**Six-axis arc welding robot for job shops**

**Who needs it and why**
- Fabricators who run their own welding cells and pay for their own repairs. They weld frames and boxes by MIG/MAG, on two shifts.
- They want one machine that arrives with stand, wire feeder and torch. The control cabinet and welding source stand apart.

**What it must do**
- Reach 2000 mm from the base axis to the wrist centre.
- Carry 6 kg, torch included, with its centre of mass up to 150 mm ahead of the tool face.
- Weld with the wire pointing straight down, approached from any side, 1400 mm from the base axis, on work 600 to 1200 mm above the floor.
- Pass between clamps 300 mm apart with the front 600 mm of the arm, measured back from the wrist centre.
- Turn at least ±150° on its base.
- Move at 120°/s or more on the three main axes, and 250°/s or more on the wrist axes.
- Repeat within ±0.1 mm.
- Weld at 350 A, 60 % duty, with 1.2 mm wire from 300 mm spools (up to 18 kg) carried on the machine.

**Where it stands**
- On a steel floor plate, to which it may be clamped or welded; standing area 700 × 700 mm at most.
- At most 450 kg without wire, for a 500 kg shop crane.
- 0 to 45 °C, with spatter and grinding dust.
- Connections on the part that stands still, within 1 m of the floor: motor supply 3 × 220 V, 24 V, encoder lines, 50 mm² welding cable, 8 mm gas hose.

**Upkeep and safety**
- Any motor can be changed without taking a joint apart.
- Nozzle and contact tip change with hand tools.
- The torch cable must not snag on fixtures.
- A knocked torch stops the machine.
- EN ISO 10218-1.

**Business**
- 400 machines a year.
- Works cost up to €9,500, without cabinet and source.

**Design reasoning**

**1. Long links, on a stand high enough**

I use a serial arm: 185 mm from J1 to J2, 811 mm to J3, then 260 mm up and 970 mm forward to the wrist centre. Stretched, that is 185 + 811 + √(260² + 970²) = 2000 mm; with 810 mm to J3 it would fall 1 mm short. It needs J3 75° up, within its 80°.

The torch neck bends 27°. With the wire vertical, the wrist centre is 693 mm above the nozzle's end and 262 mm to one side. On work 1200 mm high, with the neck facing inward:
- Shoulder at 590 mm, base on the floor: the nozzle reaches 1187 mm. Too short.
- Shoulder at 1160 mm, base on a 570 mm pedestal: it reaches about 1580 mm.

So the pedestal stays. It is a weldment of S235: a 250 × 8 tube, 12 mm plates and four gussets. The 3900 N m peak of J2 stresses the tube by less than 10 MPa.

A parallel link could move J3's motor and reducer down to the shoulder. That saves about 18 kg × 9.81 × 0.81 m ≈ 140 N m at J2, which its drive can carry anyway, and adds a link and its bearings. It loses.

**2. Iron below the shoulder, aluminium beyond it**

Base and turret are ductile iron, since their mass lies near J1. Lower arm, elbow, forearm and wrist body are A356; with the same walls, iron would weigh about 2.6 times as much. The lower arm's waist is a box 128 × 106 mm with 8 mm walls. Even the full 3900 N m there gives about 40 MPa, at a section modulus near 100 cm³; A356-T6 endures about 60 in fatigue.

At 400 a year, sand castings suit the cost aim. Die-casting tools for links this large would be spread over too few pieces, and links milled from solid would waste most of their metal.

**3. What each axis needs, and what it gets**

Link masses are estimates until the first parts are weighed.

- **J1:** about 180 kg m² at full reach. Reaching 120°/s in 0.3 s takes 180 × 7 = 1260 N m; the drive peaks at 2700. The reducer is rated 1180 N m, so its maker must confirm that it bears that peak at start and stop.
- **J2:** 108 kg × 9.81 × 1.0 m ≈ 1060 N m static. The drive gives 1450 rated, from a 14.3 N m motor at 121 to 1; the reducer is rated 1600. The 3900 peak is only 100 below the reducer's 4000 at start and stop, so the motor's current limit must be set to hold it.
- **J3:** 83 kg × 9.81 × 0.37 m ≈ 300 N m, against 400 rated and a 412 N m reducer.
- **J4:** about 22 N m with the wrist bent, against 100. Its reducer is chosen for its 52 mm bore.
- **J5:** 6 × 9.81 × 0.304 m, plus 4 for the wrist, makes 22 N m, against 28. The reducer is rated 39.
- **J6:** 21 N m rated. A load 60 mm off its axis needs 3.5.

At J2, six M14 screws at 100 kN on a 54 mm radius hold 6 × 100 × 0.054 × 0.15 = 4.9 kN m by friction. The 3.9 peak needs 80 kN left in each after scatter and settling, to be proven on a trial joint. Steel inserts protect the aluminium threads.

The J1 to J3 reducers' own bearings carry the joints. J1's sees about 1300 N m of static tilt, so its tilting rating must be confirmed before ordering.

**4. A clear bore for the torch cable**

A torch cable outside the forearm would catch on clamps. It therefore runs through J4, between the prongs of the forearm and through the tool flange. J4's liner and the tool flange have 46 mm bores, and the conduit between the prongs about 40 mm, for a 28 mm cable.

The wrist must stay narrow as well. The J5 and J6 motors lie crosswise, 116 mm apart along the forearm. End to end they would need 2 × 122 mm, plus 2 × 56 mm for belts and covers: 356 mm. Staggered, the forearm is 260 mm wide.

A hollow reducer like J4's, on the flange, would be 195 mm across in a 136 mm gap. J6 instead uses a belt, a bevel pair and a spur pair, 41 to 1 in all. Play is 0.02/43 + 0.03/17.5/6.14 rad, or 2.6 minutes of arc: 0.06 mm at the wire. An eccentric sleeve sets the spur mesh and a shim the bevel mesh. J5 motion turns J6, so the controller must compensate.

**5. Wire, current and gas**

- The feeder sits behind the elbow, so the torch cable is short and the feeder's weight partly balances the forearm.
- The 18 kg spool sits on the turret, where J2 needn't lift it.
- Current runs through 400 A connectors and 50 mm² cable to a copper core of 90 mm²: at 350 A, 7 A/mm² in the cable and 3.9 in the core.
- A phenolic laminate body insulates the torch from the robot. A mica insulator keeps the nozzle dead.
- The nozzle unscrews by itself, and the M6 tip behind it.
- A collision sensor with a break contact carries the torch.

**6. Lines that must survive ±170°**

J1's motor stands 145 mm off its axis and drives a centre gear, which frees the middle for a tube of 62 mm bore. The 48 mm bundle has 770 mm between its clips, so J1 twists it by up to 220° per metre. J4 and J6 together can twist the torch cable by 370°. The twist that each line permits is still to be had from its maker, and its life to be tested.

From the turret the harness runs in a fabric sleeve, then under a steel cover outside the lower arm, where the owner can reach it. It plugs into a junction block in the elbow. The leads of J5 and J6 roll in a U round the J4 shaft.

**7. Stops and brakes**

Every axis motor has a 24 V brake. J2's stops are 28 mm posts of 42CrMo4, sunk 36 mm into the turret. The peak torque, plus 1400 N m allowed for weight, over 0.14 m gives 38 kN. At a 14.5 mm lever that is 260 MPa, against a yield near 750 if the steel is ordered quenched and tempered.

**How it is made**
- Links, base and side covers: sand cast, with machining stock on the seats. Both reducer seats of the lower arm are cut in one clamping.
- Brackets, panels and feeder case: cut or punched sheet, bent, mostly powder coated.
- Shafts, sleeves, flanges and torch parts: turned.
- J1 gears: hobbed, with hardened teeth. The J6 gears come as matched, finished sets.
- Lead tray: moulded PA6. Boot: moulded rubber.
- Neck and core: slid together straight, then bent in one stroke.
- Bought: motors, reducers, bearings, belts, seals, connectors, wire drive, collision sensor.

**Order of assembly**
1. Weld and paint the pedestal, and clamp its foot to the floor.
2. Build the turret with J1's reducer and motor, join it to the base, clip the lines in the base from below, untwisted and with J1 at home, and bolt the base down with four M20.
3. Fit J2's reducer, the lower arm and then the motor, whose opening gives access to the arm's screws.
4. Add the elbow with J4's drive, then J3's motor.
5. Bolt on the empty forearm, set in the wrist, then fit motors, belts and covers.
6. Fit spool holder, torch and feeder, and lead the harness on along the arm.
7. Grease, zero each axis with a pin gauge, and calibrate the tool point.

**Check against the brief**
- Reach: met, 185 + 811 + 1004 = 2000 mm.
- Payload 6 kg: to be tested. On estimated masses the static torques leave room, least at J5, 22 of 28 N m; the tilting and peak ratings of J1's reducer are still open.
- Wire down at 1400 mm: met, about 1580 mm at the worst height and side.
- 300 mm between clamps: met, 260 mm.
- Base turn: met, ±170°.
- Speeds: met; the slowest main axis makes 140°/s, the slowest wrist axis 300°/s.
- Repeatability: to be tested.
- Two shifts: the life of reducers, bearings and wrist gears isn't worked out yet.
- 350 A at 60 %: connectors rated 400 A; heating of cable, brass current stud and torch to be tested.
- Wire: missed. The hub takes 300 mm spools to 18 kg, but the model has no wire conduit from the spool holder to the feeder. Its length and bend radius have to be worked out over the whole travel of J2 and J3, so that it neither pulls tight nor kinks.
- Mass: about 390 kg estimated, to be weighed.
- Standing area: met, 620 × 620 mm.
- Heat, spatter and dust: J1, J4 and J6 have lip seals; to be tested.
- Connections: met, at the base's rear panel, below 850 mm.
- Motor change: met. Prop the arm first, because the brake leaves with the motor, and regrease J1 to J3. For J4 the torch cable is also freed at the torch and drawn out to the rear, since its plug doesn't pass the belt cover.
- Nozzle and tip: met.
- Snagging: to be tested. The torch cable runs inside J4 and the tool flange, but near the wrist its conduit rises about 50 mm above the prongs. The harness loops at shoulder and elbow stay exposed.
- Knocked torch: break contact fitted; stopping to be tested with the cabinet.
- EN ISO 10218-1: to be assessed with the cabinet.
- Cost: not costed, so €9,500 isn't shown until the parts list is priced. Sand castings, belts with standard motors, and bought gear sets serve it.

**Weak spots I accept**
- The robot must be fixed down, or it can fall on someone. At full reach its centre of mass lies about 0.34 m out, beyond the foot's 0.31 m edge. So before release the manual must give the loads that the owner's clamps or welds have to hold, from the drives' peak torques on top of the weight, and forbid swinging the arm out until the foot is fixed.
- Stops are renewed after a hit at speed. Whether they catch the loaded arm at full speed, as EN ISO 10218-1 asks, is open: the impact energy must be worked out, and the stops of J1 to J3 sized for it. J4 to J6 have only controller limits.
- Heavy casting sections may hold shrinkage voids, so the first castings are X-rayed.

design.py (build123d, millimetres) builds the pieces and their assembly, and ends with product, the parts list, where each made piece names the folder of its shop programs. Part 1 of 6:

FILE: design.py
"""Six-axis hollow-wrist arc welding robot on its pedestal: 2000 mm reach, 6 kg payload."""

import collections
import functools
import math
from contextlib import contextmanager
from typing import NamedTuple

from build123d import *


# ---- Axes. In each link's own frame x points forward, y to the robot's left and z up.
PEDESTAL_H = 570
SHOULDER_X, SHOULDER_Z = 185, 1160  # J2, from J1 and from the floor
ARM_L = 811  # J2 to J3
ELBOW_RISE = 260  # J3 to J4
FOREARM_L = 970  # J3 to the wrist centre, along J4
HEADING, LEAN, PITCH, BEND, TWIST = 197, 17, 18, 90, 60
HOME = 90  # the heading at J1's zero

# ---- Screws: pitch, clearance hole, head diameter
METRIC = {3: (0.5, 3.4, 5.5), 4: (0.7, 4.5, 7), 5: (0.8, 5.5, 8.5), 6: (1, 6.6, 10), 8: (1.25, 9, 13), 10: (1.5, 11, 16), 12: (1.75, 13.5, 18), 14: (2, 15.5, 21), 16: (2, 17.5, 24), 20: (2.5, 22, 30)}
STOCK = 2.5  # machining stock on castings
LEAD_IN = 0.5
EDGE_BREAK = 0.3  # cut edges of plates are chamfered by this much, which isn't drawn
BEARING_GRIP, SMALL_GRIP = 0.01, 0.006  # seats of outer rings are M7; journals under inner rings are k5 or m5, by their size
CORD, CORD_ROOM = 2, (2.5, 1.6)  # O-rings on pilots lie in a recess of this width and depth: squeezed 20 %
CLINCH = {3: (6.3, 1.5, 4.2), 4: (7.9, 2, 5.4), 6: (11, 4, 8.7)}  # self-clinching nuts: diameter, height, hole
KEYS = {3: 1.4, 4: 1.8, 6: 2.8, 8: 3.3}  # parallel keys, DIN 6885: width, and depth in the hub


def polar(r, angle, centre=(0, 0)):
    return centre[0] + r * math.cos(math.radians(angle)), centre[1] + r * math.sin(math.radians(angle))


def circle_of(d, count, first=0, centre=(0, 0)):
    return [polar(d / 2, first + 360 * k / count, centre) for k in range(count)]


def four(u, v, centre=(0, 0)):
    return [(centre[0] + a * u, centre[1] + b * v) for a, b in ((1, 1), (-1, 1), (-1, -1), (1, -1))]


def oblong(u0, u1, v0, v1, r=0):
    return [(u0, v0, r), (u1, v0, r), (u1, v1, r), (u0, v1, r)]


def octagon(u, v, corner, r=0, centre=(0, 0)):
    half = [(u, v - corner), (u - corner, v), (corner - u, v), (-u, v - corner)]
    return [(centre[0] + s * a, centre[1] + s * b, r) for s in (1, -1) for a, b in half]


def slot(a, b, width):
    """The corners of a round-ended slot between two centres."""
    way = math.degrees(math.atan2(b[1] - a[1], b[0] - a[0]))
    return [(*polar(width / math.sqrt(2), way + turn, p), width / 2 - 0.1) for p, turn in ((b, -45), (b, 45), (a, 135), (a, 225))]


def inset(corners, by):
    """The outline drawn in all round."""
    turn = by * math.copysign(1, sum(a[0] * b[1] - a[1] * b[0] for a, b in zip(corners, corners[1:] + corners[:1])))
    out = []
    for a, b, c in zip(corners[-1:] + corners, corners, corners[1:] + corners[:1]):
        p, q = Vector(a[1] - b[1], b[0] - a[0]).normalized(), Vector(b[1] - c[1], c[0] - b[0]).normalized()
        move = (p + q) * (turn / (1 + p.dot(q)))
        out.append((b[0] + move.X, b[1] + move.Y, max(b[2] - by, 4)))
    return out


def mirrored(half):
    """A whole outline from its half at u >= 0."""
    return [*half, *((-p[0], *p[1:]) for p in reversed(half) if p[0])]


class Servo(NamedTuple):
    """An AC servo motor with brake and absolute encoder: its flange lies on z = 0, its shaft points to -z."""

    name: str
    frame: float
    length: float
    cap: tuple
    pilot: float
    pcd: float
    m: int
    flange: float
    shaft: float
    shaft_l: float
    shoulder: float
    key: int
    end_m: int
    grams: float

    @property
    def large(self):
        return self.frame >= 150

    def screws(self, centre=(0, 0)):
        return circle_of(self.pcd, 4, 45, centre)


class Cycloid(NamedTuple):
    """A cycloidal reducer with its angular contact pair: its flange seats on z = 0, its output looks up."""

    name: str
    ratio: int
    flange: float
    flange_t: float
    screws: tuple
    m: int
    pilot: float
    back: float
    height: float
    carrier: float
    out_screws: tuple
    out_m: int
    cranks: float
    sun: float
    bore: float
    sun_screws: tuple = ()
    dowels: tuple = ()


class Wave(NamedTuple):
    """A strain wave unit with its crossed roller bearing, laid out like a Cycloid."""

    name: str
    ratio: int
    flange: float
    flange_t: float
    screws: tuple
    m: int
    body: float
    depth: float
    height: float
    out: float
    out_screws: tuple
    out_m: int
    bore: float
    shaft: float
    shaft_l: float
    grams: float
    in_screws: tuple = ()


class Diamond(NamedTuple):
    """A relieved locating pin: its shank is pressed in; its head is so much under size, and bears on two lands of that width. A collar (diameter, thickness) between them keeps it in a hole that goes through."""

    d: float
    length: float
    shank: float
    play: float
    land: float
    fit: str
    collar: tuple = (0, 0)


class Lug(NamedTuple):
    """A crimp ring lug for an M4 stud: the wire that it takes, its ring, and its sleeve's ends, diameter and height."""

    name: str
    wire: str
    ring: float
    t: float
    start: float
    end: float
    sleeve: float
    rise: float
    grams: float


def pairs(r, apart=14):
    return tuple(polar(r, 60 + 120 * k + s * apart) for k in range(3) for s in (1, -1))


# ---- Bought drives
SERVO_A = Servo("AC servo motor 3 kW, 14.3 N m, 2000 rpm, 3000 at most, 24 V brake, absolute encoder", 150, 236, (100, 52), 130, 175, 10, 16, 28, 58, 6, 8, 8, 17500)
SERVO_A2 = SERVO_A._replace(name=SERVO_A.name + ", short shaft", shaft_l=38)
SERVO_B = Servo("AC servo motor 1.8 kW, 5.8 N m, 3000 rpm, 24 V brake, absolute encoder, short shaft", 120, 176, (80, 44), 100, 140, 8, 13, 22, 38, 5, 6, 6, 7800)
SERVO_C = Servo("AC servo motor 750 W, 2.4 N m, 3000 rpm, 24 V brake, absolute encoder", 94, 128, (78, 44), 80, 108, 6, 10, 19, 34, 5, 6, 0, 3600)
SERVO_D = Servo("AC servo motor 200 W, 0.64 N m, 3000 rpm, 24 V brake, absolute encoder", 60, 92, (50, 30), 50, 70, 5, 7, 11, 32, 4, 4, 0, 1400)
RV_1 = Cycloid("hollow cycloidal reducer 120C, 40 to 1, 1180 N m, bore 74", 40, 262, 25, tuple(circle_of(242, 12, 15)), 10, 220, 20, 57, 176, pairs(70), 12, 68, 96, 82, tuple(circle_of(114, 6)))
RV_2 = Cycloid("compact cycloidal reducer 160N, 121 to 1, 1600 N m, 4000 at start and stop", 121, 238, 19, tuple(circle_of(217, 16, 11.25)), 10, 196, 30, 74, 166, pairs(54), 14, 36, 18, 30, dowels=((70, 0),))  # 1 + 40 pins x 54 / 18
RV_3 = Cycloid("cycloidal reducer 40E, 81 to 1, 412 N m", 81, 194, 28, tuple(circle_of(176, 16, 11.25)), 8, 156, 27, 47, 126, pairs(41, 12), 10, 33, 22, 30, dowels=((52, 0),))  # 1 + 40 pins x 44 / 22
WAVE_4 = Wave("strain wave reducer, hollow unit 45, 50 to 1, 176 N m, bore 52", 50, 195, 16, tuple(circle_of(180, 12, 15)), 6, 160, 44, 32, 134, tuple(circle_of(100, 8, 22.5)), 8, 52, 70, 51, 9600, tuple(circle_of(61, 6)))
WAVE_5 = Wave("strain wave reducer, flat unit 25, 50 to 1, 39 N m, input shaft 12", 50, 122, 6, tuple(circle_of(113, 8, 22.5)), 4, 104, 18, 24, 92, tuple(circle_of(82, 6, 30)), 4, 0, 12, 36, 1300)
DOWEL = Diamond(10, 24, 14, 0.04, 2.5, "e7")  # pressed into the arm. The pilot centres each carrier, one relieved pin clocks it, and the screws' friction carries the torque
INSERT, SUN_L = (20, 1.5, 26), 13.5  # steel thread inserts at J2: outer thread, pitch, length; how far an input gear reaches beyond its motor's shaft
LUG = Lug("Earth lug", "4 to 6 mm2", 9.5, 1, 8.3, 21.8, 6.7, 3, 2)
SMALL_LUG = Lug("Feeder earth lug", "0.5 to 1.5 mm2", 8, 0.75, 7, 17, 4.3, 1.7, 0.6)  # for the 1.5 mm2 earth core of the control lead
BELT_PITCH, BELT_BACK, BELT_LAND = 5, 1.17, 0.57  # HTD 5M
PULLEYS_4, PULLEYS_5, PULLEYS_6 = (40, 48), (25, 30), (16, 54)  # teeth on the motor and on the joint

# ---- Pedestal
FOOT_W, TOP_W, PLATE_T, COLUMN_W, COLUMN_WALL, COLUMN_R = 620, 565, 12, 250, 8, 24
GUSSET_H, GUSSET_TOP, GUSSET_TOE = 458, 35, 22
GUSSET_REACH = (FOOT_W - COLUMN_W) / 2 - 3
FOOT_VENTS = [(-30, -30), (30, 30)]  # they vent the column
TOP_HOLES = four(225, 240) + [(-192, 226), (192, 226)]
BASE_BOLTS = four(157, 157)

# ---- Base, in the floor's frame
BASE_W, BASE_FOOT_T, BASE_TOP, BASE_WALL, BASE_DECK = 380, 25, 860, 10, 22
BASE_SECTIONS = [(592, 160, 34), (845, 128, 30)]  # height, half width, corner
BASE_REAR = -145  # the panel's face
BASE_ARCH = (88, 645)  # half width, height
BASE_DOWELS = [(-177, 122), (177, 122), (-177, -122), (177, -122)]
DOWEL_RELIEF = 6  # under the dowel holes
BASE_PIN = Diamond(8, 36, BASE_FOOT_T - DOWEL_RELIEF, 0.05, 1, "d8", (12, DOWEL_RELIEF - 1))  # beside a round dowel of its size; it takes up 0.2 in their distance
BASE_RING_D = 289
PANEL_T = 4
PANEL = [(143, 650, 6), (143, 690, 20), (127, 843, 6)]
PANEL_WINDOW = [(122, 672, 14), (108, 818, 14)]
PANEL_SCREWS = [(s * x, z) for s in (1, -1) for x, z in ((118, 832), (134, 702), (122, 660))]
POWER_SOCKET, SIGNAL_SOCKET = (86, 738), (16, 732)
SOCKET_CUT, SOCKET_SCREWS, SOCKET_BODY = (17.5, 41), (16, 51.5), 46.5  # half sizes of a size 16B bulkhead housing
WELD_SOCKET, FEEDER_SOCKET, GAS_INLET = (-78, 745), (-68, 802), (-92, 686)
EARTH_STUDS, SPARE_SCREWS = [(-44, 682), (-30, 682)], [(-5, 660), (15, 660)]
NAME_PLATE = (9, 813, 80, 48)  # centre, width, height
BOARD_AT, BOARD_SIZE, BOARD_POSTS = (-26, 742), (38, 80), 10
CELL_AT, CELL_HOLES = (-6, 29), (10.4, 27.4)  # the holder's plus pin, and its two pegs from there
GREASE_1, GREASE_1_Y = (0, 851), -100  # the nipple, and where its passage rises under the reducer
SEAL_RING_T, SEAL_RING_SCREWS = 6, circle_of(274, 8, 15)
STOP_1 = dict(y=(150, 184), top=912, screws=[(-27, 167), (27, 167)], dowel=(0, 167), pad=(160, 898))
TUBE_D, TUBE_BORE, TUBE_FOOT, TUBE_TOP, TUBE_SCREWS = 70, 62, 848, 1008, circle_of(88, 4, 45)
BUNDLE_D, CLIP_W, CLAMP_T, CLAMP_SCREWS, CLAMP_HEIGHT = 48, 14, 4, [(-49, s * 8) for s in (1, -1)], 24  # the lines are clipped as one bundle on the turret and on the base's wall
# From the base's clip they lie in a free loop, which rises into the tube. With the tube that is 770 between the clips; they are laid untwisted at home, so J1 twists them 220 degrees a metre at most.
BUNDLE_LOOP = [(100, 0, 645), (100, 140, 645), (-15, 195, 525), (-280, 100, 600), (-100, -155, 755), (0, 0, 710), (0, 0, 850)]  # the poles of its curve
BASE_CLIP = (BUNDLE_LOOP[0][0] + BUNDLE_D / 2 + 6, -CLIP_W / 2, BUNDLE_LOOP[0][2] + BUNDLE_D / 2 + 1)  # the seat of that clip's screw
BUNDLE = dict(harness=(9, 260), weld=(16, 127), power_1=(18.5, 81), signal_1=(20.5, 54), signal_2=(20.5, 34), power_2=(18.5, 7))  # radius and angle of each line in it

# ---- Turret, about J1
SKIRT_D, SKIRT_Z, TURRET_SEAT, TURRET_TOP = 294, 877, 915, 1010
MOTOR_1, MOTOR_1_Z = (0, 145), 1020
MOTOR_1_BOX = (80, 224, 925)  # half width, outer face, underside
GEAR_Z, GEAR_ROOF, PINION_ROOM = (948, 966), 976, 942
J1_MODULE, J1_TEETH = 2, (41, 104)
CHEEK_Y, CHEEK_SEAT, MOTOR_2_Y = (-52, 30), -75, -3
CHEEK = [(100, 935), (150, 935, 20), (240, 966, 12), (296, 1103, 20), (296, 1200, 20), (256, 1262, 20), (135, 1262, 30), (28, 1205, 30), (28, 1080, 60), (50, 1000)]
CHEEK_POCKETS = [[(108, 1066, 10), (258, 1066, 10), (228, 986, 10), (158, 962, 10), (152, 1002, 10), (108, 1002, 10)], [(48, 1040, 10), (48, 1190, 10), (88, 1210, 10), (88, 1040, 10)]]
SHOULDER = (SHOULDER_X, SHOULDER_Z)
STOP_R = 140
BUFFERS_2 = [polar(STOP_R, 179, SHOULDER), polar(STOP_R, 256, SHOULDER)]  # the arm's stop meets them 2 degrees beyond J2's range
POST_D, POST_SUNK, POST_H = 28, 36, 23  # those stops are posts that stand deep in lugs of the cheek
POST_SEAT, POST_LUG, POST_SLEEVE = -67, (46, 61), 36  # y of the lugs' faces, 5 short of the arm's stop; their diameter and depth; the diameter of the sleeves
ZERO_1, ZERO_2 = (852.5, 886), 315  # heights of J1's zero holes; the angle of J2's
EYES, EYE_Y = [(15, 950), (-81, 950)], -150
GREASE_2_X, GREASE_2, GREASE_TURRET = 308, (-61, SHOULDER_Z), (6, 1007)
OUTLET_2 = ("+z", 1262, (SHOULDER_X, -32))  # lets old grease out
SPOOL_SCREWS = [(x, 958) for x in (-20, 9, 84)]
DOG = (146, 170, 8, 886, 945)  # radii, half width, heights; it meets the stop's pad a degree beyond J1's range

# ---- Spool holder, on the turret
SPOOL_T, SPOOL_Y, SPOOL_SHELF, SPOOL_AXIS, SPOOL_PCD = 5, 280, 976, (-134, 1064), 76
BRACKET_X, BRACKET_Z = (-202, -68, 96), (945, 1000, 1124)  # rear, front of the upright, front; foot, rim, top
SPOOL_HUB_SCREWS = circle_of(SPOOL_PCD, 3, 90, SPOOL_AXIS)
GUIDE_LEAN, GUIDE_SKEW, GUIDE_L, GUIDE_W, GUIDE_TAB = 30, 20, 260, 102, 222
BLOCK_AT = (34, 129)  # on the guide arm's tab
BLOCK_SCREWS, WIRE_EYE = [(BLOCK_AT[0], BLOCK_AT[1] + s * 72) for s in (1, -1)], (BLOCK_AT[0], BLOCK_AT[1] - 45)

# ---- Lower arm: origin on J2, z along the arm
ARM_HUBS = (113, 93)  # radii at J2 and J3
ARM_BOW = -19  # the middle of the arm lies behind the line from J2 to J3
ARM_WAIST = [(-8, 78, 135), (-16, 68, 230), (ARM_BOW, 64, 400), (ARM_BOW, 64, 560), (-13, 70, 670)]  # middle, half width, height
ARM_FACES = (CHEEK_SEAT - RV_2.height, -152)  # seats on the two reducers
ARM_INNER = [(-121, -130), (-121, 110, 150), (-178, 290, 400), (-178, 630, 150), (-157, 715, 60), (-157, 920)]  # y, height
ARM_OUTER = [(-214, -130), (-220, 20, 200), (-284, 185, 50), (-284, 680, 40), (-232, 765, 120), (-226, 920)]
ARM_BEVEL = [(-100, 0, 0), (-196, 0, 0), (-208, 3, 0), (-234, 14, 0.5), (-244, 18, 3), (-296, 38, 22)]  # y, inset of the hubs and of the waist
ARM_SCOOP = [(-209, 82, 128), (-236, 86, 180), (-292, 88, 204)]  # the drop-shaped recess at J2: y, radius, tip
ARM_WALL = 8
HUB_2_DEPTH = 40  # the boss behind J2's seat, in which the inserts' holes end blind
HUB_3_DEPTH, HUB_3_THREAD = 40, 28  # the boss behind J3's seat, and the threads in it, which bear the full preload of the reducer's screws
ARM_WINDOWS = [(255, 375), (480, 600)]  # core prints, under the harness cover
ARM_PADS = [(x + s * 48, y, z) for s in (1, -1) for x, y, z in ((-12, -136, 175), (-16, -170, 640))]
STOP_ANGLE, STOP_BLOCK, STOP_SCREWS, STOP_PAD_T = 70, (36, 124, 152, 36), [(s * 21, STOP_R - 2) for s in (1, -1)], 39  # half width, radii and height of J2's block
on_stop = lambda points: [(*polar(p[0], STOP_ANGLE - 90, polar(p[1], STOP_ANGLE)), *p[2:]) for p in points]
STOP_PAD = on_stop(oblong(-39, 39, 118, 156, 10))
STOP_ROOT, STOP_ROOT_T = on_stop(oblong(-39, 39, 90, 156, 10)), 50  # inside the arm that pad runs on into the hub's ring and floor, which take the stop's load
ZERO_3 = (89, -192, 112)  # x and y of the zero hole in the upper hub; x of the elbow's lug
ARM_STOP_3 = [polar(122, 264 + a, (0, ARM_L)) for a in (-15, 0, 15)]  # empty; they take a block where J3's range is to be narrowed
STOP_SEATS = (-108, -128)
ARM_PLUGS, PLUG_SEATS = [(-52, 0), (-45, ARM_L - 48)], (-209, -222)  # the grease inlets of J2 and J3; the old grease leaves on the motors' side
END_CAP, GREASE_ROOM = (52, 7), 20  # the cap keeps the grease out of the arm; from the room before it, this deep, the grease enters the reducer's output
HARNESS_COVER = (200, 665, 24, 38, 41)  # ends, half width, depth, half width over the flanges
HARNESS_SCREWS = [(ARM_BOW + s * 34.5, z) for s in (1, -1) for z in (212, 430, 650)]
CLIPS = [(ARM_BOW - 13, z) for z in (215, 432, 650)]
HARNESS_D, HARNESS_X = 30, ARM_BOW - 6
FABRIC_D = 42  # the fabric sleeve round the harness's two loops
SLEEVE_TIES = [("arm", (-36, -303, 140), (1, 0, 3)), ("arm", (-31, -320, 715), (-1, -6, 8)), ("arm", (-37, -352, 745), (-1, -8, 5)), ("arm", (-42, -397, 765), (0, -9, 4)), ("elbow", (89, -280, 80), (4, 9, 0))]  # link, place, the sleeve's way there

# ---- Elbow: origin on J3
EAR_Y, EAR_SEAT, MOTOR_3_Y = (-92, -28), -105, -35
EAR = [(-102, -38, 8), (-44, -98, 8), (46, -98, 8), (98, -42, 8), (108, 146, 4), (4, 146, 4), (-40, 96, 20), (-102, 44, 8)]
NECK_Y, NECK_WALL = (-92, 70), 7
NECK = [(80, -24, 10), (102, -22, 10), (243, 48, 10), (243, 190, 10), (104, 190, 10), (104, 84, 10), (80, 70, 10)]
NECK_EDGE, NECK_BLEND, NECK_PLUGS = 7, 6, [(131, 54), (161, 54)]  # the radius of its edges and of its blend into the barrel; two spare cable entries
BARREL_X = (100, 293)
BARREL = [(-46, 384, 10), (46, 384, 10), (112, 312, 14), (112, 200, 14), (66, 140, 14), (-88, 140, 8), (-108, 150, 8), (-110, 208, 20), (-124, 268, 20), (-112, 318, 20)]
BARREL_ROOM = [(-43, 374, 8), (43, 374, 8), (104, 309, 10), (104, 203, 10), (62, 156, 10), (-64, 156, 10), (-97, 208, 10), (-115, 268, 16), (-104, 315, 16)]
J4_AXIS, J4_SEAT, J4_WALL = (0, ELBOW_RISE), 185, 142
MOTOR_4, MOTOR_4_X, EAR_4_X = (169, 215), 148, 140  # the motor's flange, and the seat of its slotted plate
PLATE_4 = [(122, 151, 4), (202, 151, 8), (221, 180, 8), (221, 258, 8), (207, 281, 6), (160, 299, 8), (122, 299, 4)]
PLATE_4_SCREWS, PLATE_4_TRAVEL = [(140, 160), (172, 160), (150, 289), (194, 272)], (-3, 7)  # the motor goes 7 in to hook the belt on, and 3 out to tension it
BELT_4_X = 124
MOTOR_4_EAR = [(90, 150, 6), (196, 156, 12), (222, 182, 12), (222, 254, 12), (200, 278, 12), (90, 330, 6)]
BELT_ROOM = [(-68, 196, 40), (-68, 326, 40), (50, 326, 40), (208, 254, 36), (208, 174, 36), (60, 186, 40)]
REAR_COVER = [(-84, 180, 44), (-84, 342, 50), (56, 342, 50), (222, 266, 26), (222, 160, 26), (60, 168, 40)]
REAR_SCREWS = [(-77, 260), (0, 335), (96, 314), (215, 214), (120, 174), (0, 182)]
REAR_FACE, REAR_DOWELS = BARREL_X[0] - 1, [(-76, 288), (170, 280)]  # the cover's milled seat, and its two dowels
SLOPE = Plane((172.5, -11, 13), x_dir=(141, 0, 70), z_dir=(70, 0, -141))  # underside of the neck
SLOPE_PLATE = [(-70, -57, 6), (52, -57, 4), (66, -43, 4), (66, 43, 4), (52, 57, 4), (-70, 57, 6)]
SLOPE_SCREWS = [(-62, -29), (-62, 29)]
HATCH_Y, HATCH = -111, [(196, 146, 4), (238, 146, 4), (252, 160, 4), (290, 160, 4), (290, 207, 4), (196, 207, 4)]
HATCH_SCREWS = [(203, 153), (203, 200), (283, 200), (283, 167)]
GROMMET, GROMMET_BORE, GLAND = (176, 84), 40, (200, 52)
ELBOW_CLIP = (GROMMET[0] - HARNESS_D / 2 - 6, -43, GROMMET[1] + HARNESS_D / 2 + 1)  # the seat of the clip that holds the harness between grommet and plug
JUNCTION, JUNCTION_SCREWS = (112, 194, -20, 10, 70, 122), [(-5, 96), (-5, 112)]
ELBOW_EARTH = (20, 124)
LEADS_3, LEADS_4 = (42, 106), (168, 108)  # where the leads of the two motors leave the neck
BUFFERS_3 = [(70, 104), (118, 56)]  # the front one meets the arm's pad 15 degrees beyond J3's range
BUFFER_D, BUFFER_H, BUFFER_FOOT = (20, 26), 36, 4  # diameters of the bush and of its foot and sleeve
GREASE_3 = [("-z", -98, (0, -66)), ("-x", -102, (-66, 0))]  # outlets, of which the higher is opened
TOP_PAD, TOP_PAD_SCREWS = (106, 146, 34, 390), four(13, 26, (126, 0))
GUARD_SCREWS, GUARD_PLUG = [(28, 68), (28, 122)], (64, 74)
SHELF_Z, SHELF_SCREWS = 146, [(x, y) for x in (22, 72) for y in (-76, -44)]
ROLL_FLANGE, ROLL_SCREWS = 296, [(s * 84, z) for s in (1, -1) for z in (-20, 8, 36)]
ROLL_DOWELS = [(0, 84), (30, -78)]
ROLL_PIN = Diamond(6, 20, 9, 0.025, 1, "e7", (9, 2))  # beside a round dowel of its size; it takes up 0.09 in their distance
ROLL_SHAFT_D, ROLL_SEAL, ROLL_HOLE, ROLL_CLIP = 142, (200, 215, 10), 266, (260, -48)  # the shaft; the seal on its flange; x of the leads' hole; x and angle of their clip
TRAY_X, TRAY_D, TRAY_CLIP = (209.4, 212.4, 280.5), (160.4, 193.2, 197.2), -70  # the smooth tray in which the wrist motors' leads roll; the angle at which it grips them
TRAY_DRAFT, TRAY_GRIP, TRAY_LIFT, TRAY_WINDOW = 2.4, 4.7, 1, (-125, -85, 24)  # how much wider its rim is; the room under its finger and under its feet; the angles and the height of the leads' way in
LEAD_D, LEAD_RADII = 5, (77, 82.2, 87.4, 92.6)  # robot cable, rated to bend at 5 diameters; the U has 6.3
ZERO_4 = (-124, 281, 301)  # y of the barrel's pad; x of its zero hole and of the forearm's
LINER_SCREWS = circle_of(72, 3, 90, J4_AXIS)
LINER_D, LINER_BORE, LINER_PILOT = 50, 46, 52  # it passes a 45 mm torch cable; it is piloted in the cover and runs in the roll shaft, 1 clear of the reducer's input all round

# ---- Forearm: origin where J4 passes over J3
SEAM_Y, FORK_WALL, COVER_WALL = 95, 6, 4.5
FORK_EDGE = 4  # the radius of the edges round the gap between the prongs
FORK = [(308, 86, 10), (386, 126, 40), (530, 119, 600), (1002, 76, 44), (1046, 26, 60), (1046, -30, 60), (998, -80, 50), (850, -68, 900), (690, -49, 900), (540, -57, 900), (346, -78, 20), (308, -32, 20)]
FORK_GAP = [(54, 372, 14), (54, 480, 800), (68, 760, 800), (68, 1100)]  # half width, x
BRIDGE = (636, 34)  # its front and its underside
TUNNEL = [(324, 56, 5), (380, 56, 5), (380, 40, 5), (628, 40, 5), (628, 104, 5), (530, 112, 600), (392, 118, 30), (324, 82, 5)]
BAY_PAD_Y, BELT_Y = 74, 100
MOTOR_5, MOTOR_6 = (459, 73), (575, 73)
MOTOR_TRAVEL, MOTOR_SLOTS = (-3, 13), 16  # each goes 13 toward the wrist to lift its belt over the flanges, and 3 back to tension it; half the pitch of its plate's slots
ROOF = [(290, 108, -52, 104, 107), (386, 121, -42, 106, 117), (482, 128, -12, 108, 121), (578, 130, 24, 110, 121), (674, 130, 33, 110, 120), (770, 130, 28, 109, 120), (866, 129, 22, 108, 120), (962, 129, 16, 107, 120), (1058, 128, 10, 106, 120)]  # x; y and z of the crease; y at both rims
ROOF_RIMS = (150, -110)
COVER_SCREWS = [(1008, 56), (1008, -57), (745, 90), (738, -45), (530, 110), (520, -50), (318, 79), (349, -67)]
COVER_GROOVES = [((355 + 36 * k, -24), (445 + 44 * k, 58 + 8 * k)) for k in range(3)]
ROOT_PLUG, DIMPLE = (354, -81), (830, -81, -77.5)
WRIST_AT = (FOREARM_L, 0)
ZERO_5 = (-75, 56)  # the prong's hole, across; the wrist's pad, which meets it at 90 degrees down
CONDUIT_SCREWS = [(s * 30, z) for s in (1, -1) for z in (-46, 20)]
CONDUIT = [(374, -6), (430, -18), (520, -46), (620, -36), (710, 36), (790, 104), (828, 119)]
CONDUIT_END = (0.96, 0, 0.28)
CONDUIT_D = 48

# ---- Wrist: origin at the wrist centre, x along J6
CHEEK_5, TRUNNION_Y = (-58, -40), 66
RING_X, RING_HALF = (78, 116), (66, 68, 28)
PLATE_X, FLANGE_X = 134, 154
PLATE_SCREWS = [polar(66, 48 * s + 90 * (1 - s) + k * 180 + a) for s in (1, -1) for k in (0, 1) for a in (-13, 0, 13)]
J6_TEETH, J6_SHIFT, BEVEL_TEETH, BEVEL_MODULE = (14, 86), 0.4, (14, 28), 1.25
J6_PLAY, BEVEL_PLAY = 0.01, 0.015  # off each gear's ground or lapped teeth, as set by the eccentric and the shim: 2.6 minutes of arc at the flange
J6_SHAFT_Y = sum(J6_TEETH) / 2
JOURNAL, SHAFT_END, SHAFT_KEY = 12, 10, (3, 12)  # both shafts of J6
CROWN_X, CROWN_KEY, PINION_X = (8, 25), 16.5, (96.2, 111)  # the crown gear's seat and the middle of its key; the pinion's teeth
BEVEL_HUB, BEVEL_SHIM, BEVEL_KEY, BEVEL_BEARINGS, TRUNNION_END = 20.2, 0.3, 49.5, (70.5, 84), 92  # from the apex; y of the two 6001 and of their seat's end
SLEEVE_X, SLEEVE_D, ECCENTRIC = (26, 93, 95.1), (16, 22, 25), 0.4  # turned 7 degrees, the sleeve moves the pinion 0.05 into mesh
SLEEVE_AT, SLEEVE_CLAMPS = (J6_SHAFT_Y, -ECCENTRIC), [polar(15.4, a, (J6_SHAFT_Y, -ECCENTRIC)) for a in (70, -70)]
PLATE_GAP, GASKET_T = 1.2, 1.5  # the plate bears on the bearing's outer ring, and squeezes a gasket against the body by 20 %
HUB_SEAL, HUB_SEAL_X, FLANGE_SEAL = (50, 62, 7), 87, (80, 100, 10)  # they close the room of the flange gear
TRUNNION_SCREWS, TRUNNION_FLANGE = circle_of(60, 4, 45), (70, 7)
PINION_SEAL, V_RING_L = (16, 25, 3), 9  # the bevel pinion's seal, which runs on the spacer; the fitted length of the V-ring before the support bearing
HOUSING_SCREWS = circle_of(107, 4, 45)
HUB_SCREWS, TOOL_SCREWS, TOOL_DOWEL = circle_of(58, 6, 30), circle_of(68, 6), polar(36, 15)
TOOL_PIN = Diamond(4, 28, 6, 0.025, 1, "e7")  # pilots centre the adapter and the sensor, and this pin only clocks them
TOOL_BORE = 46

# ---- Torch, along J6
SENSOR_X, SENSOR_SCREWS, HOLDER_SCREWS = (172, 256), circle_of(104, 6, 30), circle_of(58, 4, 45)
SENSOR_PILOTS, PILOT_L, HOLDER_FLANGE, HOLDER_DOWEL = (TOOL_BORE - 4, 46), 3, 10, (29, 0)  # toward the adapter and toward the torch body
BOOT = [(125, 172), (126, 196), (123, 197), (123, 199), (127, 200), (128, 222), (125, 223), (125, 225), (128, 226), (127, 238), (124, 239), (124, 241), (126, 242), (122, 262, 20), (104, 282, 6), (88, 284), (88, 288), (90, 289), (88, 338, 12), (50, 344), (50, 354)]
BOOT_PADS = [(130.5, 21, 203, 220), (91.5, 14, 296, 318)]  # diameter, half width, ends
NUT_X, NECK_X, NECK_D, NECK_BORE = (356, 406), 380, 24, 18
NECK_RUN, NECK_R, NECK_BEND, NECK_END = 165, 130, 27, 52
LOCK_NUT_AT, SEAT_AT, NOZZLE_AT, TIP_AT = (30, 39, 43), (43, 54, 62), (64, 106, 148), 114  # from the end of the bend: start, end of the hexagon or of the straight, end
NECK_THREAD, UNION_D, UNION_FLATS, NOZZLE_D, NOZZLE_KNURL = (NECK_D, 1.5), 35, 32, 31, (87, 100)
CORE_D, CORE_BORE, CORE_X, CORE_END, CORE_THREAD = 14, 9, 308, 80, (10, 1, 12)  # the copper tube that carries current, gas and wire
CORE_SLEEVE = (17.4, 14.4, NECK_END + 6)  # its diameters, with room to slide on the core and in the neck; its end, from the end of the bend
INSULATOR_X, INSULATOR_D = (NECK_END + 0.5, 76, 84), (20, 22.2)  # its start, the end of the nozzle's thread and of the spatter guard; diameters under the threads and of that guard
PLUG_X, NECK_PIN = (342, 388), (5, 10, 348)  # the neck's spigot, and the pin that clocks it: diameter, length, place
CABLE_SOCKET, CABLE_SCREWS, BAND_X, SEAL_X = (32, 262, 334), [(0, 284), (0, 298)], (312, 324), 328  # diameter and ends of the torch cable's socket
COLLAR_SCREW = NUT_X[1] + 12
HOLDER_BORE = 6.5  # of the tip holder: room for the gas round the wire's liner

# ---- Wire feeder, in the elbow's frame
SHELF_T, SHELF = 10, (-340, 90, -100, 12)
CASE_X, CASE_Y, CASE_Z, CASE_T, CASE_CORNER = (-425, -148), (-158, 89), (SHELF_Z + SHELF_T, 384), 2, 26
LID_Y, PARTITION_Y = -10, -30  # where the lid begins; the wall that carries the drive
CASE_SCREWS = [(x, y) for x in (-320, -190) for y in (-88, -46)]
LOUVRES = [(x, z) for x in (-365, -228) for z in (194, 222, 302, 330)]
LATCH = (-287, 221, 34, 64)  # centre, width, height
WINDOWS = [[(LATCH[0] + s * u, z, 9) for u, z in ((13, 324), (115, 324), (115, 224), (58, 224), (13, 264))] for s in (1, -1)]
HINGES_X = (-370, -205)
WIRE_DRIVE, ROLL_D, ROLL_SPAN = (-290, 206), 37, 32
DRIVE_SCREWS = four(80, 46, (WIRE_DRIVE[0], 250))
FRONT_PLATE = (-88, 318, 100, 88)  # centre, width, height
FRONT_SCREWS = [(-128, 354), (-46, 354)]
CONTROL_SOCKET, CURRENT_STUD, COUPLINGS = (-62, 212), (-112, 212), [(-66, 174), (-110, 174)]
FRAME_SCREWS = [(x, PARTITION_Y + 16) for x in (-325, -265, -205)]
FEEDER_LEADS, DRIVE_TERMINAL = (-181, 182), (-178, 44, 250)
STUD_HOLE, STUD_BUSH, STUD_L = 18, (30, 6), 70  # two shoulder bushes keep the live stud 4 off the frame
LEAD_BLOCK_T, LEAD_BLOCK_SCREWS, LEAD_CLIP = 13.6, [(-146, 168), (-146, 194)], (-180, CURRENT_STUD[1] - 14)  # a clip on this block holds the welding lead in line with its lug
RING_TERMINAL_BARE_HOLE = 10.5  # hole in the palm
RING_TERMINAL_BARE_B = 18.5  # palm width
RING_TERMINAL_BARE_T = 2.6  # palm thickness
RING_TERMINAL_BARE_L = 46  # length overall
RING_TERMINAL_BARE_TUBE = 12.4  # tube diameter
RING_TERMINAL_BARE_INNER = 9.8  # tube bore
RING_TERMINAL_BARE_BARREL = 18  # tube length for the crimp
HINGE, HINGE_SCREWS = (40, 5, 11), 12.5  # side, leaf, barrel; half the pitch of its screws
CATCH_AT, CATCH_SCREWS = (LATCH[0], CASE_Y[1] - 1.2), [(s * 17.5, 7.4) for s in (1, -1)]
REAR_COUPLINGS, VALVE_AT = [(-406, -83), (-406, -50)], (-392, -122)
FLOOR_HOLES, FRONT_HOLES, CASE_EARTH = [(-400, 20), (-400, 50), (-295, -137), *((-355, y) for y in (-137, -85, -33))], [(-142, 340), (-142, 305), (-146, 234)], (-398, 172)
LID_BEADS, BEAD = [(LATCH[0] + s * 71, 202) for s in (1, -1)], (89, 3, 1.5)  # length and width of the top, height
PLUG_PORTS = dict(gas=(135, 7, 48), signal=(-45, 10, 44))  # on the torch plug: angle from the left, diameter, reach


# ---- Finishes
BLACK, GREY, LIME, SLATE = "#1c1c1f paint", "#aeb3bb paint", "#a6cf22 paint", "#494e5a paint"
RED, BLUE, SLEEVE, EARTH = "#c8281e plastic", "#1f7fd0 plastic", "#9c9ea6 plastic", "#7fb52a plastic"
RUBBER, ZINC, DARK_STEEL, BROWN = "black rubber", "zinc steel", "blackened steel", "#4a2c1a plastic"


# ================================================================ Features
# Each feature works on the part that is being built. Those that a machine cuts are noted with the piece, for its programs.
CUTS = []


def piece(make):
    @functools.wraps(make)
    @functools.cache
    def made(*sizes):
        first = len(CUTS)
        part = make(*sizes)
        made.cuts[sizes] = CUTS[first:]
        del CUTS[first:]
        return part

    made.cuts = {}
    return made


class Side(NamedTuple):
    """A face of a piece: its origin, the two axes that its points are given in, and the way it looks."""

    o: Vector
    u: Vector
    v: Vector
    n: Vector

    def at(self, p=(0, 0), up=0):
        return self.o + self.u * p[0] + self.v * p[1] + self.n * up

    def up(self, height):
        return self._replace(o=self.o + self.n * height)

    def back(self, depth):
        return self._replace(o=self.o - self.n * depth, n=-self.n)

    def plane(self, p=(0, 0), up=0):
        return Plane(self.at(p, up), x_dir=self.u, z_dir=self.n)

    def spot(self, p=(0, 0), turn=0):
        return Location(self.plane(p)) * Rot(0, 0, turn)


def side(way, level):
    """The face that looks along way ("+x" to "-z") at that coordinate; its points are (y, z), (x, z) or (x, y)."""
    axes = dict(x=Vector(1, 0, 0), y=Vector(0, 1, 0), z=Vector(0, 0, 1))
    n = axes.pop(way[1])
    return Side(n * level, *axes.values(), n if way[0] == "+" else -n)


def side_of(plane, up=0):
    return Side(plane.origin + plane.z_dir * up, plane.x_dir, plane.y_dir, plane.z_dir)


def rim_side(y, r, angle, centre=(0, 0)):
    """The face that touches a circle round a y axis at that angle."""
    (x, z), (u, w) = polar(r, angle, centre), polar(1, angle)
    return side_of(Plane((x, y, z), x_dir=(0, 1, 0), z_dir=(u, 0, w)))


def sketch(on, corners):
    """A face from corners (u, v) or (u, v, radius)."""
    points, ends, edges = [on.at(p) for p in corners], [], []
    for k, b in enumerate(points):
        r = corners[k][2] if len(corners[k]) > 2 else 0
        a, c = (points[k - 1] - b).normalized(), (points[(k + 1) % len(points)] - b).normalized()
        half = math.acos(max(-1, min(1, a.dot(c)))) / 2
        ends.append((b + a * (r / math.tan(half)), b + c * (r / math.tan(half))) if r else (b, b))
        if r:
            edges.append(Edge.make_three_point_arc(ends[k][0], b + (a + c).normalized() * (r / math.sin(half) - r), ends[k][1]))
    edges += [Edge.make_line(p[1], q[0]) for p, q in zip(ends, ends[1:] + ends[:1]) if (p[1] - q[0]).length > 1e-5]
    return Face(Wire(edges))


def prism(on, corners, height, edge=0):
    solid = Solid.extrude(sketch(on, corners), on.n * height)
    return solid.fillet(edge, [e for e in solid.edges() if abs((e @ 0 - e @ 1).dot(on.n)) < 1e-6]) if edge else solid


def rod(on, p, d, height):
    return Solid.make_cylinder(d / 2, abs(height), on.plane(p, min(height, 0)))


def spun(on, p, profile):
    """A solid of revolution from corners (diameter, height) or (diameter, height, radius)."""
    section = Side(on.at(p), on.u, on.n, on.u.cross(on.n))
    return Solid.revolve(sketch(section, [(c[0] / 2, *c[1:]) for c in profile]), 360, Axis(on.at(p), on.n))


def pad(on, corners, height, edge=0, mode=Mode.ADD):
    add(prism(on, corners, height, edge), mode=mode)


def boss(on, points, d, height, mode=Mode.ADD):
    add([rod(on, p, d, height) for p in points], mode=mode)


def cored(on, corners, height, edge=0):
    pad(on, corners, height, edge, Mode.SUBTRACT)


def turned(profile, on=side("+z", 0)):
    add(spun(on, (0, 0), profile))
    CUTS.append(("turn", on, profile))


def profiled(on, corners, height):
    """An outline that is milled all round, down to this face from height above it."""
    pad(on, corners, height)
    CUTS.append(("outline", on, corners, height))


def milled(on, corners, height):
    """Clears the outline down to this face, from height above it."""
    cored(on, corners, height)
    CUTS.append(("pocket", on, corners, height))


def edged(on, p, q, height):
    """Takes the stock off an upright face from p to q, down to this face; the stock lies on the left."""
    left = Vector(p[1] - q[1], q[0] - p[0]).normalized() * 2 * STOCK
    cored(on, [p, q, *((u + left.X, v + left.Y) for u, v in (q, p))], height)
    CUTS.append(("edge", on, p, q, height))


def faced(on, points, d, height):
    """Clears a circle down to this face, from height above it."""
    boss(on, points, d, height, Mode.SUBTRACT)
    CUTS.extend(("bore", on.up(height), p, d, height, 0) for p in points)


def counterbored(on, points, d, height):
    """The same for small circles in full metal."""
    boss(on, points, d, height, Mode.SUBTRACT)
    CUTS.append(("sink", on.up(height), points, d, height))


def bored(on, p, d, depth, lead=LEAD_IN, in_line=False):
    """A seat, H7, with a lead-in. in_line: it is finished from behind, through the seat that faces it."""
    add(spun(on, p, [(0, 0), (d + 2 * lead, 0), *([(d, -lead)] if lead else []), (d, -depth), (0, -depth)]), mode=Mode.SUBTRACT)
    CUTS.extend([("rough", on, p, d, depth, lead), ("finish", on.back(depth), p, d, depth + 1, lead)] if in_line else [("bore", on, p, d, depth, lead)])


def sealed_seat(on, p, d, depth):
    """A seat for a pilot, with the recess of an O-ring at its mouth."""
    wide, deep = CORD_ROOM
    faced(on.up(-deep), [p], d + 2 * wide, deep)
    bored(on.up(-deep), p, d, depth - deep)


def long_seat(on, p, d, depth):
    """A seat from the solid, drilled and then bored, with a lead-in."""
    add(spun(on, p, [(0, 0), (d + 2 * LEAD_IN, 0), (d, -LEAD_IN), (d, -depth), (0, -depth)]), mode=Mode.SUBTRACT)
    CUTS.append(("seat", on, p, d, depth, LEAD_IN))


def led_in(on, p, d):
    """The lead-in at the far end of such a seat."""
    add(spun(on, p, [(0, 0), (d + 2 * LEAD_IN, 0), (d, -LEAD_IN), (0, -LEAD_IN)]), mode=Mode.SUBTRACT)
    CUTS.append(("mouth", on, p, d, 10, LEAD_IN))


def drilled(on, points, d, depth):
    boss(on, points, d, -depth, Mode.SUBTRACT)
    CUTS.append(("drill", on, points, d, depth))


def recessed(on, points, d, depth):
    """Shallow holes that end in the drill's point; they are 0.3 deeper than what lies in them."""
    add([spun(on, p, [(0, 0), (d, 0), (d, -depth - 0.3), (0, -depth - 0.3 - 0.3 * d)]) for p in points], mode=Mode.SUBTRACT)
    CUTS.append(("drill", on, points, d, depth))


def sunk(on, points, d, depth, core, under):
    """Holes whose core drill goes on to under, if that is given."""
    add([spun(on, p, [(0, 0), (d, 0), (d, -depth), *([(core, -depth), (core, -under), (0, -under - 0.18 * core)] if under else [(0, -depth)])]) for p in points], mode=Mode.SUBTRACT)


def reamed(on, points, d, depth, to_end=True):
    sunk(on, points, d, depth, d - 0.2, 0 if to_end else depth + 2.5)
    CUTS.append(("ream", on, points, d, depth, to_end))


def pin_hole(on, p, d, depth):
    """A blind hole with a flat floor, drilled and reamed in a jig."""
    sunk(on, [p], d, depth, d - 0.2, 0)
    CUTS.append(("pin", on, [p], d, depth, True))


def zero_hole(on, p=(0, 0)):
    """Each joint has one in both its links. They stand side by side at the axis's zero, where a gauge with two pins goes in."""
    pin_hole(on, p, 5, 6)


def cleared(on, points, m, depth, recess=0):
    """Clearance holes for screws, counterbored by recess."""
    if recess:
        counterbored(on.up(-recess), points, METRIC[m][2] + 1.5, recess)
    drilled(on.up(-recess), points, METRIC[m][1], depth - recess)


def tapped(on, points, m, depth, through=False, fine=0):
    pitch = fine or METRIC[m][0]
    sunk(on, points, m, depth, m - pitch, 0 if through else depth + 3 * pitch)
    CUTS.append(("tap", on, points, m, depth, through, pitch))


def grease_port(on, p, depth):
    """M8 x 1 for a nipple or a plug, and a passage that goes on to depth."""
    tapped(on, [p], 8, 11, fine=1)
    drilled(on, [p], 5, depth)


def threaded(on, p, d, pitch, length, male):
    """Notes a thread on a round face that is there already."""
    CUTS.append(("thread", on, p, d, pitch, length, male))


def hexagon(on, across, height):
    """Mills six flats on a round piece, down to this face from height above it."""
    corners = circle_of(across / math.cos(math.radians(30)), 6)
    add(rod(on, (0, 0), 2 * across, height) - prism(on, corners, height), mode=Mode.SUBTRACT)
    CUTS.append(("outline", on, corners, height, 0))


def keyway(on, d, key, length):
    """A keyway toward the face's first axis."""
    cored(on, oblong(0, d / 2 + KEYS[key], -key / 2, key / 2), -length)
    CUTS.append(("keyway", on, d / 2 + KEYS[key], key, length))


def keyseat(at):
    """For a parallel key in a shaft's end, toward +x."""
    width, length = SHAFT_KEY
    milled(side("+x", SHAFT_END / 2 - 1.8), oblong(-width / 2, width / 2, at - length / 2, at + length / 2, width / 2 - 0.01), 1.8)

def toothed(module, teeth, z0, z1, shift=0, backlash=0.08):
    """Cuts involute teeth, 20 degrees, in a blank round z; a tooth lies on +x."""
    r, pressure = module * teeth / 2, math.radians(20)
    base, root, tip = r * math.cos(pressure), r - module * (1.25 - shift), r + module * (1.3 + shift)
    involute = lambda a: math.tan(a) - a
    thick = (math.pi * module / 2 + 2 * shift * module * math.tan(pressure) - backlash) / (2 * r) + involute(pressure)
    half = lambda rho: math.degrees(math.pi / teeth - thick + involute(math.acos(min(1, base / rho))))
    start = max(base, root + 0.3 * module)
    radii, gaps = [start + (tip - start) * k / 4 for k in range(5)], []
    for k in range(teeth):
        at = lambda rho, a: Vector(*polar(rho, (k + 0.5) * 360 / teeth + a), z0)
        flanks = [[at(rho, s * half(rho)) for rho in radii] for s in (1, -1)]
        floor = [flanks[0][0], at(root, 0.75 * half(start)), at(root, -0.75 * half(start)), flanks[1][0]]
        edges = [*(Edge.make_spline(f) for f in flanks), Edge.make_line(flanks[0][-1], flanks[1][-1]), *(Edge.make_line(a, b) for a, b in zip(floor, floor[1:]))]
        gaps.append(Solid.extrude(Face(Wire(edges)), (0, 0, z1 - z0)))
    add(gaps, mode=Mode.SUBTRACT)
    CUTS.append(("teeth", module, teeth, z0, z1, shift, backlash))


class Leaf(NamedTuple):
    """A flat stretch of a sheet: where its underside lies in the piece and in the blank, and the sheet's thickness."""

    plane: Plane
    flat: Location
    t: float

    def top(self):
        return side_of(self.plane, self.t)

    def under(self):
        return side_of(self.plane).back(0)


def blank(plane, t, corners, holes=(), windows=(), flat=Location()):
    """Sheet on a plane, with holes (d, points) and windows (corners)."""
    on = side("+z", 0)
    inner = [Wire.make_circle(d / 2, on.plane(p)) for d, points in holes for p in points] + [sketch(on, w).outer_wire() for w in windows]
    face = Face(sketch(on, corners).outer_wire(), inner)
    extrude(plane * face, amount=t, dir=plane.z_dir)
    CUTS.append(("leaf", Leaf(plane, flat, t), face))
    return Leaf(plane, flat, t)


def flange(leaf, p, q, angle, corners, holes=(), windows=(), radius=None):
    """Bends on from the edge p to q, which has the sheet on its right; a positive angle folds up. The flange's x runs from p to q, its y away from the bend."""
    t, length = leaf.t, math.dist(p, q)
    r = radius or t
    edge = Pos(*p) * Rot(0, 0, math.degrees(math.atan2(q[1] - p[1], q[0] - p[0])))
    frame, pivot = Location(leaf.plane) * edge, t + r if angle > 0 else -r
    axis = Axis((0, 0, pivot), (math.copysign(1, angle), 0, 0))
    add(frame * Solid.revolve(sketch(side("+y", 0), oblong(0, length, 0, t)), abs(angle), axis))
    allowance = math.radians(abs(angle)) * (r + (0.38 if r <= t else 0.43) * t)
    CUTS.append(("bend", leaf.flat * edge, length, allowance, angle, r))
    return blank(Plane(frame * Pos(0, 0, pivot) * Rot(angle, 0, 0) * Pos(0, 0, -pivot)), t, corners, holes, windows, leaf.flat * edge * Pos(0, allowance))


def louvres(leaf, points, length, width, height):
    """Hoods on the underside of a leaf that open toward its -y."""
    hood = lambda low: [(-width / 2, low), (width / 2, low), (-width / 2, low + height)]
    for p in points:
        on = leaf.under()
        ends = Side(on.at(p), on.u, on.n, on.v).up(-width / 2)
        across = Side(on.at(p), on.v, on.n, on.u).up(-length / 2)
        for low, mode in ((0, Mode.ADD), (-leaf.t, Mode.SUBTRACT)):
            add(prism(across, hood(low), length) & prism(ends, mirrored([(length / 2, low), (length / 2 - height, low + height)]), width), mode=mode)
    CUTS.append(("louvres", leaf, points, length, width, height))


def beads(leaf, points, length, width, height):
    """Ribs that are pressed up out of a leaf."""
    for p in points:
        for on, mode in ((leaf.top(), Mode.ADD), (leaf.top().up(-leaf.t), Mode.SUBTRACT)):
            rims = [sketch(on.up(height - grow), [(*c, width / 2 + grow - 0.1) for c in four(length / 2 + grow, width / 2 + grow, p)]).outer_wire() for grow in (height, 0)]
            add(Solid.make_loft(rims, ruled=True), mode=mode)
    CUTS.append(("beads", leaf, points, length, width, height))


# ================================================================ Bought parts
UP = side("+z", 0)


@piece
def make_ring(outer, inner, width):
    with BuildPart() as ring:
        add(spun(UP, (0, 0), [(inner, 0), (outer, 0), (outer, width), (inner, width)]))
    return ring.part


@piece
def make_race(seat, track, width, balls=0):
    """One ring of a bearing, with broken edges on its seat. balls: their diameter; the row is drawn as one bead on the inner ring, which runs in the groove of the outer."""
    edge = seat + math.copysign(0.6, track - seat)
    with BuildPart() as race:
        add(spun(UP, (0, 0), [(track, 0), (edge, 0), (seat, 0.3), (seat, width - 0.3), (edge, width), (track, width)]))
        if balls:
            with Locations((0, 0, width / 2)):
                Torus(track / 2, balls / 2 + 0.06 * (seat > track), mode=Mode.SUBTRACT if seat > track else Mode.ADD)
    return race.part


@piece
def make_needle_bearing():  # cup and needles as one
    with BuildPart() as cup:
        add(spun(UP, (0, 0), [(12.6, 0), (15.2, 0), (16, 0.4), (16, 9.6), (15.2, 10), (12.6, 10), (12.6, 8.6), (12.03, 8.6), (12.03, 1.4), (12.6, 1.4)]))
    return cup.part


@piece
def make_screw(m, length):
    head, key = METRIC[m][2], {3: 2.5, 4: 3, 5: 4, 6: 5, 8: 6, 10: 8, 12: 10, 14: 12, 16: 14, 20: 17}[m]
    with BuildPart() as screw:
        add(spun(UP, (0, 0), [(0, -length), (0.85 * m, -length), (m, 0.075 * m - length), (m, 0), (head, 0), (head, 0.9 * m), (head - 0.2 * m, m), (0, m)]))
        cored(UP.up(m), circle_of(1.155 * key, 6), -0.55 * m)
    return screw.part


@piece
def make_countersunk_screw(m, length):
    with BuildPart() as screw:
        add(spun(UP, (0, 0), [(0, -length), (0.8 * m, -length), (m, 0.1 * m - length), (m, -0.62 * m), (2.24 * m, 0), (0, 0)]))
        cored(UP, circle_of(0.72 * m, 6), -0.44 * m)
    return screw.part


@piece
def make_set_screw(m, length):
    with BuildPart() as screw:
        add(spun(UP, (0, 0), [(0, -length), (0.75 * m, -length), (m, 0.12 * m - length), (m, 0), (0, 0)]))
        cored(UP, circle_of(0.58 * m, 6), -0.4 * length)
    return screw.part


@piece
def make_nut(m, across, height, pitch=0):
    with BuildPart() as nut:
        pad(UP, circle_of(1.155 * across, 6), height)
        boss(UP, [(0, 0)], m, height, Mode.SUBTRACT)
        threaded(UP.up(height), (0, 0), m, pitch or METRIC[m][0], height, False)
    return nut.part


@piece
def make_pin(d, length):
    with BuildPart() as pin:
        add(spun(UP, (0, 0), [(0, 0), (0.8 * d, 0), (d, 0.1 * d), (d, length - 0.1 * d), (0.8 * d, length), (0, length)]))
    return pin.part


@piece
def make_diamond_pin(sizes):
    """Its head bears on two narrow lands that look along y, and is free along x."""
    d, length, shank, play, land, _, (collar, t) = sizes
    head, tight = d - play, d + 0.02
    with BuildPart() as pin:
        add(spun(UP, (0, 0), [(0, 0), (0.8 * d, 0), (tight, 0.1 * d), (tight, shank), (head, shank), (head, length - 0.2 * d), (0.8 * d, length), (0, length)]))
        for s in (1, -1):
            cored(UP.up(shank), [(s * land / 2, d / 2), (s * 0.4 * d, 0), (s * land / 2, -d / 2), (s * d, -d / 2), (s * d, d / 2)], length)
        if collar:
            boss(UP.up(shank), [(0, 0)], collar, t)
    return pin.part


@piece
def make_insert():
    d, pitch, length = INSERT
    with BuildPart() as insert:
        add(spun(UP, (0, 0), [(0, 0), (d, 0), (d, 1 - length), (d - 2, -length), (0, -length)]))
        threaded(UP, (0, 0), d, pitch, length, True)
        tapped(UP, [(0, 0)], RV_2.out_m, length, True)
    return insert.part


@piece
def make_key(width, length):
    with BuildPart() as key:
        pad(UP, oblong(-width / 2, width / 2, -length / 2, length / 2, width / 2 - 0.01), width)
    return key.part


@piece
def make_ring_lug(s):
    r, neck = s.ring / 2, 0.3 * s.sleeve
    with BuildPart() as lug:
        pad(UP, [(-r, -r, r - 0.05), (r - 0.75, -r, r - 0.75), (s.start + 1, -neck), (s.start + 1, neck), (r - 0.75, r, r - 0.75), (-r, r, r - 0.05)], s.t)
        boss(side("+x", s.start), [(0, s.rise)], s.sleeve, s.end - s.start)
        boss(UP, [(0, 0)], 4.3, s.t, Mode.SUBTRACT)
    return lug.part


@piece
def make_ring_terminal_bare_lug():
    end = RING_TERMINAL_BARE_L - RING_TERMINAL_BARE_B / 2
    with BuildPart() as lug:
        with BuildSketch():
            Circle(RING_TERMINAL_BARE_B / 2)
            with Locations((RING_TERMINAL_BARE_B / 4, 0)):
                Rectangle(RING_TERMINAL_BARE_B / 2 + 0.2, RING_TERMINAL_BARE_B)
            Circle(RING_TERMINAL_BARE_HOLE / 2, mode=Mode.SUBTRACT)
        extrude(amount=RING_TERMINAL_BARE_T)
        with BuildSketch(Plane.YZ.offset(RING_TERMINAL_BARE_B / 2)):  # the flat palm opens into the tube
            with Locations((0, RING_TERMINAL_BARE_T / 2)):
                RectangleRounded(RING_TERMINAL_BARE_B, RING_TERMINAL_BARE_T, 0.2 * RING_TERMINAL_BARE_T)
        with BuildSketch(Plane.YZ.offset(end - RING_TERMINAL_BARE_BARREL)):
            with Locations((0, RING_TERMINAL_BARE_TUBE / 2)):
                RectangleRounded(RING_TERMINAL_BARE_TUBE, RING_TERMINAL_BARE_TUBE, RING_TERMINAL_BARE_TUBE / 2 - 0.02)  # as good as round
        loft()
        with BuildSketch(Plane.YZ.offset(end - RING_TERMINAL_BARE_BARREL)):
            with Locations((0, RING_TERMINAL_BARE_TUBE / 2)):
                Circle(RING_TERMINAL_BARE_TUBE / 2)
        extrude(amount=RING_TERMINAL_BARE_BARREL)
        with BuildSketch(Plane.YZ.offset(end)):
            with Locations((0, RING_TERMINAL_BARE_TUBE / 2)):
                Circle(RING_TERMINAL_BARE_INNER / 2)
        extrude(amount=-RING_TERMINAL_BARE_BARREL, mode=Mode.SUBTRACT)
        with Locations((end - RING_TERMINAL_BARE_BARREL + 1.3, 0, RING_TERMINAL_BARE_TUBE)):
            Cylinder(0.8, RING_TERMINAL_BARE_TUBE, mode=Mode.SUBTRACT)  # to see that the wire is home
    return lug.part


@piece
def make_threaded_rod(m, length):
    with BuildPart() as stud:
        add(spun(UP, (0, 0), [(0, 0), (m - 2, 0), (m, 1), (m, length - 1), (m - 2, length), (0, length)]))
        threaded(UP.up(length), (0, 0), m, METRIC[m][0], length, True)
    return stud.part


@piece
def make_clinch_nut(m):
    outer, height, shank = CLINCH[m]
    with BuildPart() as nut:
        add(spun(UP, (0, 0), [(m, -0.9), (shank, -0.9), (shank, 0), (outer, 0), (outer, height), (m, height)]))
    return nut.part


@piece
def make_o_ring(bore):
    with BuildPart() as ring:
        Torus((bore + CORD) / 2, CORD / 2)
    return ring.part


@piece
def make_end_cap(d, width):
    with BuildPart() as cap:
        add(spun(UP, (0, 0), [(0, 0), (d - 1, 0), (d, 0.5), (d, width), (d - 4, width), (d - 4, 2), (0, 2)]))
    return cap.part


@piece
def make_taper_plug(m):
    with BuildPart() as plug:
        boss(UP, [(0, 0)], m, -8)
        cored(UP, circle_of(0.577 * m, 6), -4)
        threaded(UP, (0, 0), m, 1, 8, True)
    return plug.part


@piece
def make_sheet_grommet(hole, bore, t):
    with BuildPart() as grommet:
        add(spun(UP, (0, 0), [(bore, 2), (hole + 6, 2, 0.8), (hole + 6, 0), (hole, 0), (hole, -t), (hole + 6, -t), (hole + 6, -t - 2, 0.8), (bore, -t - 2)]))
    return grommet.part


@piece
def make_lip_seal(shaft, outer, width):
    """Its open side, which faces the grease, lies on z = 0."""
    with BuildPart() as seal:
        add(spun(UP, (0, 0), [(outer, 0), (outer, width), (shaft + 2, width), (shaft, 2), (shaft + 2, 0.5), (shaft + 4, 2), (shaft + 5, width - 2), (outer - 4, width - 2), (outer - 4, 0)]))
    return seal.part


@piece
def make_thin_seal(shaft, outer, width):
    """A lip seal without a spring, its lip at the free size; its open side lies on z = 0."""
    with BuildPart() as seal:
        add(spun(UP, (0, 0), [(outer, 0), (outer, width), (shaft + 2, width), (shaft - 0.9, 0.8), (shaft + 1, 0.2), (shaft + 3.5, width - 1.2), (outer - 2, width - 1.2), (outer - 2, 0)]))
    return seal.part


@piece
def make_v_ring(shaft, length):
    """Its body is stretched on the shaft, and its lip is bent back by the face at that length; both are drawn a little into what they press on."""
    bore, rim = shaft - 2, shaft + 12
    with BuildPart() as ring:
        add(spun(UP, (0, 0), [(bore, 0), (shaft + 8, 0), (rim, 4.5), (shaft + 3.5, 5.6), (rim, length - 0.8), (rim - 0.6, length + 0.2), (bore, 6.8)]))
    return ring.part


@piece
def make_stud_part(m, length, profile, pitch=0):
    """A plug or fitting: a turned body on a threaded stud; its bore is left out."""
    with BuildPart() as part:
        add(spun(UP, (0, 0), [(0, -length), (m, -length), (m, 0), *profile, (0, profile[-1][1])]))
        threaded(UP, (0, 0), m, pitch or METRIC[m][0], length, True)
    return part.part


@piece
def make_standoff():
    with BuildPart() as post:
        pad(UP, circle_of(6.35, 6), BOARD_POSTS)
        boss(UP, [(0, 0)], 3, -PANEL_T)
        threaded(UP, (0, 0), 3, METRIC[3][0], PANEL_T, True)
        tapped(UP.up(BOARD_POSTS), [(0, 0)], 3, 6)
    return post.part


@piece
def make_junction():
    x0, x1, y0, y1, z0, z1 = JUNCTION
    with BuildPart() as block:
        pad(side("+x", x0), oblong(y0, y1, z0, z1, 3), x1 - x0)
        tapped(side("-x", x0), JUNCTION_SCREWS, 4, 10)
    return block.part


@piece
def make_gland():
    with BuildPart() as gland:
        add(spun(UP, (0, 0), [(7, -8), (12, -8), (12, 0), (16, 0), (16, 16), (12, 21), (7, 21)]))
        add([prism(UP.up(z), circle_of(20, 6), 5) - rod(UP, (0, 0), 7, 30) for z in (0, 9)])
        threaded(UP, (0, 0), 12, 1.5, 8, True)
    return gland.part


@piece
def make_eye_bolt():
    with BuildPart() as eye:
        add(spun(UP, (0, 0), [(0, -27), (16, -27), (16, 0), (35, 0), (33, 7), (20, 12), (0, 12)]))
        add(Solid.make_torus(24.5, 7, Plane((0, 0, 33), z_dir=(0, 1, 0))))
        threaded(UP, (0, 0), 16, METRIC[16][0], 27, True)
    return eye.part
